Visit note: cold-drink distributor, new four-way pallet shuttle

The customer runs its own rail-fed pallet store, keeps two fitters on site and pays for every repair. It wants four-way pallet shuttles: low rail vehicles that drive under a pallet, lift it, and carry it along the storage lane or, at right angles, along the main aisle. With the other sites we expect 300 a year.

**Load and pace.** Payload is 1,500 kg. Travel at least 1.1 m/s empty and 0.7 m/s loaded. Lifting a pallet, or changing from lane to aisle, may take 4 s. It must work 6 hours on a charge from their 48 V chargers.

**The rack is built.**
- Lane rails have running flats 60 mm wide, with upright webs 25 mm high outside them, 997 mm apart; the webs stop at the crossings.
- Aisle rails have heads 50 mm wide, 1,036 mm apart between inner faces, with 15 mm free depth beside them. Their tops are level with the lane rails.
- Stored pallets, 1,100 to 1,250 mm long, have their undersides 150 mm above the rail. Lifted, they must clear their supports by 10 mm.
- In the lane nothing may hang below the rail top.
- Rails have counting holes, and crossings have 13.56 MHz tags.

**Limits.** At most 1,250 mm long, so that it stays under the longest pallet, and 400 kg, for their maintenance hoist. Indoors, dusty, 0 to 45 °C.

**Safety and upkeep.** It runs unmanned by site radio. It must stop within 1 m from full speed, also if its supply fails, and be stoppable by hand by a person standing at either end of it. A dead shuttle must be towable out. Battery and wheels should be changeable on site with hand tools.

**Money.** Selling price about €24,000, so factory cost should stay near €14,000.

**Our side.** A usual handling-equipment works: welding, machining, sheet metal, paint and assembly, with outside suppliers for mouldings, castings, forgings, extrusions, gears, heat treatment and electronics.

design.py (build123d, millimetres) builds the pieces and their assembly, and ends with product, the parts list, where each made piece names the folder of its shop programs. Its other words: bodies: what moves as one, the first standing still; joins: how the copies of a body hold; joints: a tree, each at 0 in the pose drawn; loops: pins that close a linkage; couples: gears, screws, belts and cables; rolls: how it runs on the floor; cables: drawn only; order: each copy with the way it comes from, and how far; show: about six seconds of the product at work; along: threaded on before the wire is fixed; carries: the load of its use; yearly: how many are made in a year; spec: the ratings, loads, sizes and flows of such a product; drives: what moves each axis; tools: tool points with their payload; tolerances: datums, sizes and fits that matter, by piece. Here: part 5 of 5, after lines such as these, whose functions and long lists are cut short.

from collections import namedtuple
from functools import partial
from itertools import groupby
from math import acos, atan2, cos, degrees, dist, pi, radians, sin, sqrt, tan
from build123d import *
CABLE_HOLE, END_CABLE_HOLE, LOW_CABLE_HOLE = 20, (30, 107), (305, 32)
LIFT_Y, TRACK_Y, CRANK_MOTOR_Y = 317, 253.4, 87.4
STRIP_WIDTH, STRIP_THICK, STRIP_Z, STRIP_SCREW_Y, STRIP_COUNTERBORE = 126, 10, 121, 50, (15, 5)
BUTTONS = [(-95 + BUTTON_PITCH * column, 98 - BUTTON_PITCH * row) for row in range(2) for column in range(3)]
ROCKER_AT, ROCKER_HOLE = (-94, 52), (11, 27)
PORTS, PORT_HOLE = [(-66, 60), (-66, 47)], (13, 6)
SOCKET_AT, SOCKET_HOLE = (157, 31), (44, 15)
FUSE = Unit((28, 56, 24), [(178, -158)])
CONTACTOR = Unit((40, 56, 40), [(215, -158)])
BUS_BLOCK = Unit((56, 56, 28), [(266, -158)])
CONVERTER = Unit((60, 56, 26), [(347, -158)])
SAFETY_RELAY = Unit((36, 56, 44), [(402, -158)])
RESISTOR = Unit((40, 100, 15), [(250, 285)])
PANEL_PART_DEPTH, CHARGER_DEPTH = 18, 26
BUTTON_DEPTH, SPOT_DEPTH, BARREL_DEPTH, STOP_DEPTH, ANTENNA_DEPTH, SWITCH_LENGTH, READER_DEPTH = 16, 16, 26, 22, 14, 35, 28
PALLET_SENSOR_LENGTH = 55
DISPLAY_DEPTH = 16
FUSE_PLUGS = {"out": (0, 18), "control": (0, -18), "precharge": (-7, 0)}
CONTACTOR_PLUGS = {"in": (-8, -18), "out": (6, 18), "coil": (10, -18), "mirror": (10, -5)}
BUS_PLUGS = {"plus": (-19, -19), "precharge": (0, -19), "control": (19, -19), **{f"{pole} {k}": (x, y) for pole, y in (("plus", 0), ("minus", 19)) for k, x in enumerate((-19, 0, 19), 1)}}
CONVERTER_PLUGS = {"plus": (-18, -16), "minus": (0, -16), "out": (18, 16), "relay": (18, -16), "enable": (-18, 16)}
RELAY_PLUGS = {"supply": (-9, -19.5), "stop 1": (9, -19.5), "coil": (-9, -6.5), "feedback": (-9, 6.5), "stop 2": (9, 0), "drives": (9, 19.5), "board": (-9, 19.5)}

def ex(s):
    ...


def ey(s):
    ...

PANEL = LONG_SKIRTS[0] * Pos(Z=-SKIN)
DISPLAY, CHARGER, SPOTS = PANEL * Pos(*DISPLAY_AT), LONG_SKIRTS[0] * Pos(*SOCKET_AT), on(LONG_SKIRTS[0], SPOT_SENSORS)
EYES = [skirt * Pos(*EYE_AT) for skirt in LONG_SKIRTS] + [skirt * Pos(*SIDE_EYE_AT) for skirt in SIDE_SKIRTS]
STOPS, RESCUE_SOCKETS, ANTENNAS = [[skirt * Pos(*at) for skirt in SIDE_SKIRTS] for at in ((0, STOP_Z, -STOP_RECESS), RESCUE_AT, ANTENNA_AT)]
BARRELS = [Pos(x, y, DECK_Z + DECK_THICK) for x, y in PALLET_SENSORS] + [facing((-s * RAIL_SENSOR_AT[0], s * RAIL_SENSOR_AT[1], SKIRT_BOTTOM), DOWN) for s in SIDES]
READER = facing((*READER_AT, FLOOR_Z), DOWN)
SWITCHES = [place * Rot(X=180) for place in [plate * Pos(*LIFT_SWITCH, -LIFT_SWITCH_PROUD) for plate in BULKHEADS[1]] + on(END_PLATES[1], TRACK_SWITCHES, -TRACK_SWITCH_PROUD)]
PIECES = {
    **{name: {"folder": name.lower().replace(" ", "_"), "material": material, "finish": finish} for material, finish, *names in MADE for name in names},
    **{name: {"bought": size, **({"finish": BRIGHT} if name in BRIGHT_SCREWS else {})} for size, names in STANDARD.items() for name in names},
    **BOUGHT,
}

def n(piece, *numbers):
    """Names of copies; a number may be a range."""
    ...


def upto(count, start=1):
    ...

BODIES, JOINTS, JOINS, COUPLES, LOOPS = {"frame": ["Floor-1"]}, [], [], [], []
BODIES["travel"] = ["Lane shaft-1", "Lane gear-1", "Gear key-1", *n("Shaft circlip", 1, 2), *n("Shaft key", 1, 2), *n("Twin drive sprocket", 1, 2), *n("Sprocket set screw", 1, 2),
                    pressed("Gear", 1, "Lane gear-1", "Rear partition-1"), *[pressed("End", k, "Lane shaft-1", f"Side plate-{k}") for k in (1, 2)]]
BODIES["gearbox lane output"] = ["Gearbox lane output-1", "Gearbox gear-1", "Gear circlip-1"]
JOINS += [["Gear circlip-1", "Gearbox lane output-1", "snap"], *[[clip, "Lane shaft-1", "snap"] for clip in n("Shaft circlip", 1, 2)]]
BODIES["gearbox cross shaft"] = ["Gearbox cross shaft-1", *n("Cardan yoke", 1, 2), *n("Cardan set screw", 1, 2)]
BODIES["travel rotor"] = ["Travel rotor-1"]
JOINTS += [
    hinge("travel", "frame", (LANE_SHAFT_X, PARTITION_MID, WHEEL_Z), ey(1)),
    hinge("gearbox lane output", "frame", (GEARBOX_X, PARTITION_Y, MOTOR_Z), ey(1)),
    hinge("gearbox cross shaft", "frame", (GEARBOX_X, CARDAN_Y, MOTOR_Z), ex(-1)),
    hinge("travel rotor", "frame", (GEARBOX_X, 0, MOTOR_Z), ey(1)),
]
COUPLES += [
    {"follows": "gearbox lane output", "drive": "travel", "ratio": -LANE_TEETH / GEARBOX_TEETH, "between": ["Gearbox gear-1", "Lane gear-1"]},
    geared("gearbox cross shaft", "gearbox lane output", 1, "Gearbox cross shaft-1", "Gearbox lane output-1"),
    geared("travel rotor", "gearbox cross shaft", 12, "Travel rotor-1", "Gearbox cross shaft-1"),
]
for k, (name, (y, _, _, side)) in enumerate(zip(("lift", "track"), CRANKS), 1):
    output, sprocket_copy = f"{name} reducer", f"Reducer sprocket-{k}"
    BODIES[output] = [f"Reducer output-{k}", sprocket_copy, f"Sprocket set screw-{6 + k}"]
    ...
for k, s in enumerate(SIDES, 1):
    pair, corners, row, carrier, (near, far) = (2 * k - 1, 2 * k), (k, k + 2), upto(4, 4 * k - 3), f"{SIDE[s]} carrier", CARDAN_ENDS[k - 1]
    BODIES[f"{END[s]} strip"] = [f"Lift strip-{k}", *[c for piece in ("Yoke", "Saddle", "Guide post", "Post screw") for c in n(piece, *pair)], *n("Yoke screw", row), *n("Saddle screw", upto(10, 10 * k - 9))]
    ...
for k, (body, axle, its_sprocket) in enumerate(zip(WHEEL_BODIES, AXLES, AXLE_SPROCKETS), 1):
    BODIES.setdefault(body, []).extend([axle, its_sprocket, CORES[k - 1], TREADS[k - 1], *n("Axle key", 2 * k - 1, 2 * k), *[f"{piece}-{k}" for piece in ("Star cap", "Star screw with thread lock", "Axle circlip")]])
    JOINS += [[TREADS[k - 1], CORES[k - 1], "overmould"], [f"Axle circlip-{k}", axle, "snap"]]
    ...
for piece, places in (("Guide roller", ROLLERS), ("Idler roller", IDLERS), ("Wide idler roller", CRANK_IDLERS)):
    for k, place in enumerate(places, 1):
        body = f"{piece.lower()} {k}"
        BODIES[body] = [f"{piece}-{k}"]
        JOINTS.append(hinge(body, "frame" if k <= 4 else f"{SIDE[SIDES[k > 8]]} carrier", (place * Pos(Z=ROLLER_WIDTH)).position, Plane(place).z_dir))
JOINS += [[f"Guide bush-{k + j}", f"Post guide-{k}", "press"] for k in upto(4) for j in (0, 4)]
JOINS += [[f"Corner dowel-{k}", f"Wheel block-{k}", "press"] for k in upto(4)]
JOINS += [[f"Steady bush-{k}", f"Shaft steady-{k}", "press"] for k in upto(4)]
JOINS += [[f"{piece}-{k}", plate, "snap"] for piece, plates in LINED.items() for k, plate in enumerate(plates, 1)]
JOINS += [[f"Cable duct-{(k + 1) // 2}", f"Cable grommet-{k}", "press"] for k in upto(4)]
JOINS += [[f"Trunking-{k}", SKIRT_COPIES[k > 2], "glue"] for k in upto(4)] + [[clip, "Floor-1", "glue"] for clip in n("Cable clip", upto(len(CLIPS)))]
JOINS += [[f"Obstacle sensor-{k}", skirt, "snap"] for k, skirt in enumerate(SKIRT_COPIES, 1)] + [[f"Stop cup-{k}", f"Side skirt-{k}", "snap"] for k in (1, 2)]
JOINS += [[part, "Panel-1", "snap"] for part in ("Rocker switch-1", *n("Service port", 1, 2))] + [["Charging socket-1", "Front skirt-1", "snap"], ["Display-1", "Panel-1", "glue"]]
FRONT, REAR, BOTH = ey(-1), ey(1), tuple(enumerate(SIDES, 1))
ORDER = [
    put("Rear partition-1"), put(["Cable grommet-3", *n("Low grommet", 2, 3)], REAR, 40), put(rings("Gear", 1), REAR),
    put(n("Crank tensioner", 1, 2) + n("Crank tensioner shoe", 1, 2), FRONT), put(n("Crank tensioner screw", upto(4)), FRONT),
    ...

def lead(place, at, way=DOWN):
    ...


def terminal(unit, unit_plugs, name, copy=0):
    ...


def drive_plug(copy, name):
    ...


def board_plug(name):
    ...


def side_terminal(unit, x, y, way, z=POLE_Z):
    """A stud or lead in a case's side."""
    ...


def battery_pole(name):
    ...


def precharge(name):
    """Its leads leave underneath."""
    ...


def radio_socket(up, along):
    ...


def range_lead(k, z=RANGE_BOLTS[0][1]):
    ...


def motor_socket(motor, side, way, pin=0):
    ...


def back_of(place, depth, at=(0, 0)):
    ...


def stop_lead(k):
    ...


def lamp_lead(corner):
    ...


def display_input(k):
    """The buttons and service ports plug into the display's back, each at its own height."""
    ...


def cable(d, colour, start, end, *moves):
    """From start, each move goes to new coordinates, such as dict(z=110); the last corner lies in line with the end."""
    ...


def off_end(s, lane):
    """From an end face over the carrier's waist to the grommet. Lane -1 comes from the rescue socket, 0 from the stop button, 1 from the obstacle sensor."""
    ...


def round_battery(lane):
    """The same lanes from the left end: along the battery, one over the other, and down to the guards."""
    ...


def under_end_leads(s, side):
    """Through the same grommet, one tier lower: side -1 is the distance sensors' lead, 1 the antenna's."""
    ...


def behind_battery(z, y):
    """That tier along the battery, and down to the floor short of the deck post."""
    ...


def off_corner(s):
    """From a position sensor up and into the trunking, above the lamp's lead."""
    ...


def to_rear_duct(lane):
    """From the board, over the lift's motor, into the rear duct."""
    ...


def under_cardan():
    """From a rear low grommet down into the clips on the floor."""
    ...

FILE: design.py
fuse, contactor, bus, converter, relay = [partial(terminal, *unit) for unit in ((FUSE, FUSE_PLUGS), (CONTACTOR, CONTACTOR_PLUGS), (BUS_BLOCK, BUS_PLUGS), (CONVERTER, CONVERTER_PLUGS), (SAFETY_RELAY, RELAY_PLUGS))]
signal_lead = partial(cable, 3, "grey")
CABLES = [
    # Battery, fuse, contactor and drives
    cable(7, "red", battery_pole("plus"), side_terminal(FUSE, -14, -6, ex(-1))),
    cable(7, "black", battery_pole("minus"), side_terminal(BUS_BLOCK, -21, 28, ey(1)), dict(x=-20), dict(x=60, y=-104), dict(x=245)),
    cable(7, "red", fuse("out"), contactor("in"), dict(z=85)),
    cable(7, "red", contactor("out"), bus("plus"), dict(z=85)),
    cable(9, "grey", battery_pole("charge"), lead(CHARGER, (0, SOCKET_HOLE[1] / 2 - 0.1, 7 - CHARGER_DEPTH), ey(1)), dict(x=-10), dict(x=60, y=-125), dict(x=184), dict(x=188.5, z=101), dict(y=-478), dict(x=SOCKET_AT[0], y=-471, z=50)),
    cable(5, "red", bus("plus 1"), drive_plug(0, "plus"), dict(z=103)),
    cable(5, "black", bus("minus 1"), drive_plug(0, "minus"), dict(z=97)),
    cable(5, "red", bus("plus 2"), drive_plug(1, "plus"), dict(z=120)),
    cable(5, "black", bus("minus 2"), drive_plug(1, "minus"), dict(z=99)),
    cable(5, "red", bus("plus 3"), drive_plug(2, "plus"), dict(z=120)),
    cable(5, "black", bus("minus 3"), drive_plug(2, "minus"), dict(z=97)),
    cable(5, "white", side_terminal(RESISTOR, 20, 0, ex(1), 11), drive_plug(0, "resistor"), dict(x=LOW_CABLE_HOLE[0]), *under_cardan(), dict(y=23), dict(x=373), dict(z=100), dict(y=-15)),
    # Precharge, across the contactor
    cable(3, "red", precharge("battery"), fuse("precharge"), dict(z=72), dict(x=171)),
    cable(3, "red", precharge("link"), bus("precharge"), dict(z=66)),
    # Motors, then their encoders and brakes
    cable(5, "orange", motor_socket("travel", 1, -1, -10), drive_plug(0, "U"), dict(y=-60), dict(z=21), dict(x=304), dict(x=266, y=-2, z=97)),
    cable(5, "orange", motor_socket("travel", 1, -1, -4), drive_plug(0, "V"), dict(y=-54), dict(z=21), dict(x=290), dict(z=97)),
    cable(5, "orange", motor_socket("travel", 1, -1, 2), drive_plug(0, "W"), dict(y=-48), dict(z=21), dict(x=286), dict(z=103)),
    cable(8, "orange", motor_socket("track", 1, -1, 4), drive_plug(1, "V"), dict(x=-325), dict(x=-235, y=25, z=21), dict(x=314), dict(z=106)),
    cable(8, "orange", motor_socket("lift", 1, -1), drive_plug(2, "V"), dict(x=318), dict(z=119)),
    cable(6, "green", motor_socket("travel", -1, -1), drive_plug(0, "encoder"), dict(y=-40), dict(z=21), dict(x=269), dict(y=20), dict(z=120)),
    cable(6, "green", motor_socket("track", -1, -1), drive_plug(1, "encoder"), dict(x=-330), dict(x=-280, z=21), dict(x=292), dict(z=100)),
    cable(6, "green", motor_socket("lift", -1, 1), drive_plug(2, "encoder"), dict(x=406), dict(y=-26, z=109)),
    # 24 V supply
    cable(3, "red", fuse("control"), converter("plus"), dict(z=59), dict(y=-153), dict(x=329)),
    cable(3, "black", bus("control"), converter("minus"), dict(z=60)),
    signal_lead(back_of(PANEL * Pos(*ROCKER_AT), PANEL_PART_DEPTH), converter("enable"), dict(y=-458), dict(z=20), dict(x=227), dict(z=98), dict(y=-142), dict(x=329)),
    cable(4, "blue", converter("out"), board_plug("supply"), dict(z=81)),
    cable(4, "blue", converter("relay"), relay("supply"), dict(z=79)),
    # Stop circuit and rescue sockets
    cable(3, "yellow", stop_lead(0), relay("stop 1"), *off_end(-1, 0), *round_battery(0), dict(x=297), dict(y=-176, z=84)),
    cable(3, "yellow", stop_lead(1), relay("stop 2"), *off_end(1, 0), dict(x=397)),
    cable(3, "yellow", relay("coil"), precharge("relay"), dict(z=76), dict(x=345)),
    cable(3, "yellow", precharge("coil"), contactor("coil"), dict(z=78)),
    cable(3, "yellow", contactor("mirror"), relay("feedback"), dict(z=72), dict(x=244, y=-152), dict(x=310), dict(x=360, z=76)),
    cable(4, "yellow", relay("drives"), drive_plug(2, "bus out"), dict(z=100)),
    cable(4, "grey", relay("board"), board_plug("relay"), dict(z=105)),
    cable(3, "brown", back_of(RESCUE_SOCKETS[0], BUTTON_DEPTH), drive_plug(0, "release 1"), *off_end(-1, -1), *round_battery(-1), dict(x=284), dict(z=90)),
    cable(3, "brown", back_of(RESCUE_SOCKETS[1], BUTTON_DEPTH), drive_plug(0, "release 2"), *off_end(1, -1), dict(x=394), dict(y=-60)),
    # CAN bus and safe torque off, from drive to drive
    cable(4, "violet", board_plug("drives"), drive_plug(0, "bus in"), dict(z=106)),
    cable(4, "violet", drive_plug(0, "bus out"), drive_plug(1, "bus in"), dict(z=94)),
    cable(4, "violet", drive_plug(1, "bus out"), drive_plug(2, "bus in"), dict(z=94)),
    # Battery data, display, radio, tag reader and antennas
    cable(4, "violet", battery_pole("data"), board_plug("battery"), dict(x=-30), dict(x=60, y=-96), dict(x=162), dict(z=74)),
    cable(4, "violet", back_of(DISPLAY, DISPLAY_DEPTH, (45, 20)), board_plug("display"), dict(y=-453), dict(z=21), dict(x=157), dict(z=107), dict(x=209)),
    cable(4, "violet", board_plug("radio"), radio_socket(14, 23), dict(z=62), dict(x=205, y=17), dict(x=162), dict(z=21), dict(x=78), dict(z=106)),
    cable(4, "violet", back_of(READER, READER_DEPTH), board_plug("reader"), dict(z=53), dict(x=249), dict(x=302, z=34), dict(y=-163), dict(z=110)),
    cable(3, "black", back_of(ANTENNAS[0], ANTENNA_DEPTH), radio_socket(-14, 5), *under_end_leads(-1, 1), *behind_battery(83, 5), dict(x=60), dict(z=78)),
    cable(3, "black", back_of(ANTENNAS[1], ANTENNA_DEPTH), radio_socket(-14, 23), *under_end_leads(1, 1), dict(x=418), dict(x=410, y=-46), dict(x=400, y=-66, z=115), dict(x=185), dict(x=161, y=-111), dict(z=21), dict(x=78), dict(z=78)),
    # Sensors
    signal_lead(back_of(EYES[0], PANEL_PART_DEPTH), board_plug("obstacle 1"), dict(y=-454), dict(z=102), dict(y=-142)),
    signal_lead(board_plug("obstacle 2"), back_of(EYES[1], PANEL_PART_DEPTH), *to_rear_duct(1), dict(y=486), dict(x=-180), dict(z=81), dict(y=460)),
    signal_lead(back_of(EYES[2], PANEL_PART_DEPTH), board_plug("obstacle 3"), *off_end(-1, 1), *round_battery(1), dict(x=161), dict(z=57)),
    signal_lead(back_of(EYES[3], PANEL_PART_DEPTH), board_plug("obstacle 4"), *off_end(1, 1), dict(x=410), dict(x=366, z=83)),
    signal_lead(back_of(SPOTS[0], SPOT_DEPTH), board_plug("rail end 1"), dict(y=-462), dict(z=20), dict(x=195), dict(z=98)),
    signal_lead(back_of(SPOTS[1], SPOT_DEPTH), board_plug("rail end 2"), dict(y=-458), dict(x=223, z=24), dict(z=98)),
    signal_lead(back_of(BARRELS[0], PALLET_SENSOR_LENGTH), board_plug("pallet 1"), dict(z=21), dict(x=161), dict(z=57)),
    signal_lead(back_of(BARRELS[1], PALLET_SENSOR_LENGTH), board_plug("pallet 2"), dict(z=60)),
    *[cable(3, "violet", range_lead(2 * k - 1), range_lead(2 * k - 2), dict(y=s * 30), dict(x=s * 520, z=54), dict(y=-s * 30)) for k, s in BOTH],
    cable(3, "violet", range_lead(0, 1), board_plug("range 1"), *under_end_leads(-1, -1), *behind_battery(89, 0), dict(x=161), dict(z=60)),

    cable(3, "violet", range_lead(2, 1), board_plug("range 2"), *under_end_leads(1, -1), dict(x=415), dict(x=380, y=-40, z=86), dict(y=-67), dict(x=280)),
    signal_lead(back_of(BARRELS[2], BARREL_DEPTH), board_plug("position 1"), *off_corner(1), dict(x=216), dict(y=-442, z=107), dict(y=-87)),
    signal_lead(board_plug("position 2"), back_of(BARRELS[3], BARREL_DEPTH), *to_rear_duct(4), dict(y=466), dict(x=-150), dict(x=-190, z=113), dict(x=-240, y=483), dict(x=-463), dict(x=-489, y=468)),
    signal_lead(back_of(SWITCHES[0], SWITCH_LENGTH), board_plug("switch 1"), dict(x=LOW_CABLE_HOLE[0] + 2), dict(y=-284), dict(y=-263, z=36), dict(y=-110), dict(z=60)),
    signal_lead(back_of(SWITCHES[1], SWITCH_LENGTH), board_plug("switch 2"), dict(x=-LOW_CABLE_HOLE[0]), *under_cardan(), dict(y=41), dict(z=41), dict(x=-172), dict(y=-70), dict(z=21), dict(x=161), dict(z=67)),
    signal_lead(back_of(SWITCHES[2], SWITCH_LENGTH), board_plug("switch 3"), dict(x=396), dict(y=-72, z=83), dict(x=238), dict(x=188, y=-56, z=72)),
    signal_lead(back_of(SWITCHES[3], SWITCH_LENGTH), board_plug("switch 4"), dict(x=382), dict(y=-160, z=57)),
    # Corner lamps
    signal_lead(lamp_lead(0), board_plug("lamp 1"), dict(x=-249), dict(z=19), dict(x=109), dict(z=100), dict(x=205), dict(y=-110)),
    signal_lead(lamp_lead(1), board_plug("lamp 2"), dict(x=227), dict(y=-197)),
    signal_lead(board_plug("lamp 3"), lamp_lead(2), *to_rear_duct(3)),
    signal_lead(board_plug("lamp 4"), lamp_lead(3), *to_rear_duct(0)),
    # Buttons and service ports
    *[cable(2, "grey", back_of(PANEL * Pos(*at), BUTTON_DEPTH), display_input(k), dict(y=-456 - 4 * (k % 3))) for k, at in enumerate(BUTTONS)],
    *[cable(2, "grey", back_of(PANEL * Pos(*at), PANEL_PART_DEPTH), display_input(k), dict(y=-460)) for k, at in enumerate(PORTS, len(BUTTONS))],
]

product = {
    "name": "Four-way pallet shuttle",
    "yearly": 300,
    "pieces": PIECES,
    "bodies": BODIES,
    "joins": JOINS,
    "joints": JOINTS,
    "loops": LOOPS,
    "couples": COUPLES,
    # Travel: 3.8 N m x 12 x 0.9 x 28 / 29 x 0.98, three times that at peak; it is named at the lane shaft, and turns the aisle wheels too.
    # Cranks: the reducer sets the limit, 330 N m and 600 at peak, times 15 / 11 x 0.97. With 1,500 kg the lift asks 300 N m at mid stroke,
    # 330 with friction, and 410 if the pallet bears on its outer runners alone. The track change raises frame and pallet, and asks 290 N m, 390 with friction.
    "drives": [
        {"joint": "travel", "by": ["Travel motor-1", "Travel rotor-1"], "rated": 39, "peak": 116, "speed": 1550, "brake": True},
        *[{"joint": joint, "by": [f"Crank motor-{k}", f"Crank rotor-{k}"], "rated": 436, "peak": 790, "speed": 66, "brake": True} for k, joint in ((1, "pallet lift"), (2, "track change"))],
    ],
    "tools": [{"on": f"Lift strip-{k}", "at": [0, s * LIFT_Y, STRIP_Z + STRIP_THICK], "payload_kg": 750} for k, s in BOTH],
    "carries": [{"on": n("Lift strip", 1, 2), "newtons": 14715}],
    # With the carriers down it rolls along Y instead, on the eight aisle wheels
    "rolls": {"along": [1, 0, 0], "wheels": [[f"lane wheel {k}", f"Tread-{k}"] for k in upto(8)], "driven_by": "lane wheel 3"},
    # 48 V: battery, 40 Ah, with its own protection and fuse -> blind-mate socket -> 80 A fuse -> contactor -> distribution block, in 16 mm2 (red, black);
    #   on through branch fuses of 40 A (travel) and 30 A to three servo drives, 30 A and 90 A at peak, in single cores of 6 mm2. One axis runs at a time.
    #   The charging socket goes to the battery's switched input, with its own 25 A fuse, in 2 x 4 mm2 and a pilot core (grey): 4 W a metre at 20 A.
    #   The pilot contact closes that switch.
    #   The precharge relay bridges the contactor through a 5 A fuse and 10 ohm (thin red). It fills the drives' links, about 6 mF, with 5.5 A at most,
    #   and passes the coil's current on after 0.2 s, when they are within 2 V of the battery: the contactor closes on 50 A or less.
    # 24 V, 5 A: converter, fed through the 5 A control fuse in 1.5 mm2 and enabled by the rocker switch -> controller board and safety relay (blue).
    # 3.3 V: made on the controller board.
    # Travel motor, 30 A: drive 1, in three single cores of 6 mm2. Track change and lift motor, 19 A for 3 s a stroke: drives 2 and 3, in 3 x 2.5 mm2 (orange).
    # Encoders, and each brake's pair from its drive's 24 V brake output: the same drives (green). Braking resistor: drive 1 (white).
    # A rescue socket on each end face feeds the travel brake through a diode in drive 1's plug (brown), so that a dead shuttle can be towed by its M8 threads.
    # CAN, logic supply, quick stop and safe torque off run from drive to drive (violet).
    # Stop buttons: both on the safety relay (yellow), a stop of category 1. Its instant contacts tell the board and start the drives' quick stop,
    #   0.22 m from the loaded 0.8 m/s, and 0.55 m and 0.9 s from 1.27 m/s; after 1.2 s it drops safe torque off, the brakes and the contactor's coil.
    #   The contactor's mirror contact lies in the feedback loop, so that a welded contactor bars the reset.
    #   If the supply fails, the working brake stops the loaded shuttle alone: in 0.3 m with 0.5 kJ, or from 1.27 m/s in 0.77 m with 1.3 kJ.
    # Obstacle, rail end, pallet and position sensors, crank switches and corner lamps: each on its own plug of the board, at 24 V (grey).
    # The tag reader names the crossing or lane; the position sensors count the holes in the rails, and see where a rail ends.
    # Pallet distance sensors: in a chain of two at each end, on the tag reader's RS485 bus (violet). Antennas: the radio's two sockets (black).
    # Display, radio, tag reader and battery data: the board (violet). Buttons and service ports: the display's inputs. There is no fan.
    # Ducts, guards, trunking and clips hold the cables wherever they pass a chain, shaft or wheel. Elsewhere they are tied into looms; the ties are not drawn
    "cables": CABLES,
    "tolerances": {"together": [["Side plate", "Carrier way"], ["Wheel block", "End plate"]]},
    "order": ORDER,
    "show": [
        {"move": {"travel": 540}, "seconds": 1.3},
        {"move": {"pallet lift": 180}, "seconds": 1.2},
        {"move": {"travel": 0}, "seconds": 1.3},
        {"move": {"track change": 60}, "seconds": 1.2},
        {"move": {"track change": 0, "pallet lift": 0}, "seconds": 1.2},
    ],
    # It moves for 60% of its time, half of that loaded: 0.3 x (600 + 120) W, and 50 W for controls and lifts. 85% of 1,920 Wh lasts 6.1 h.
    "spec": {"grams": 350000, "volts": 48, "watts": 266, "run_hours": 6, "celsius": [0, 45]},
}
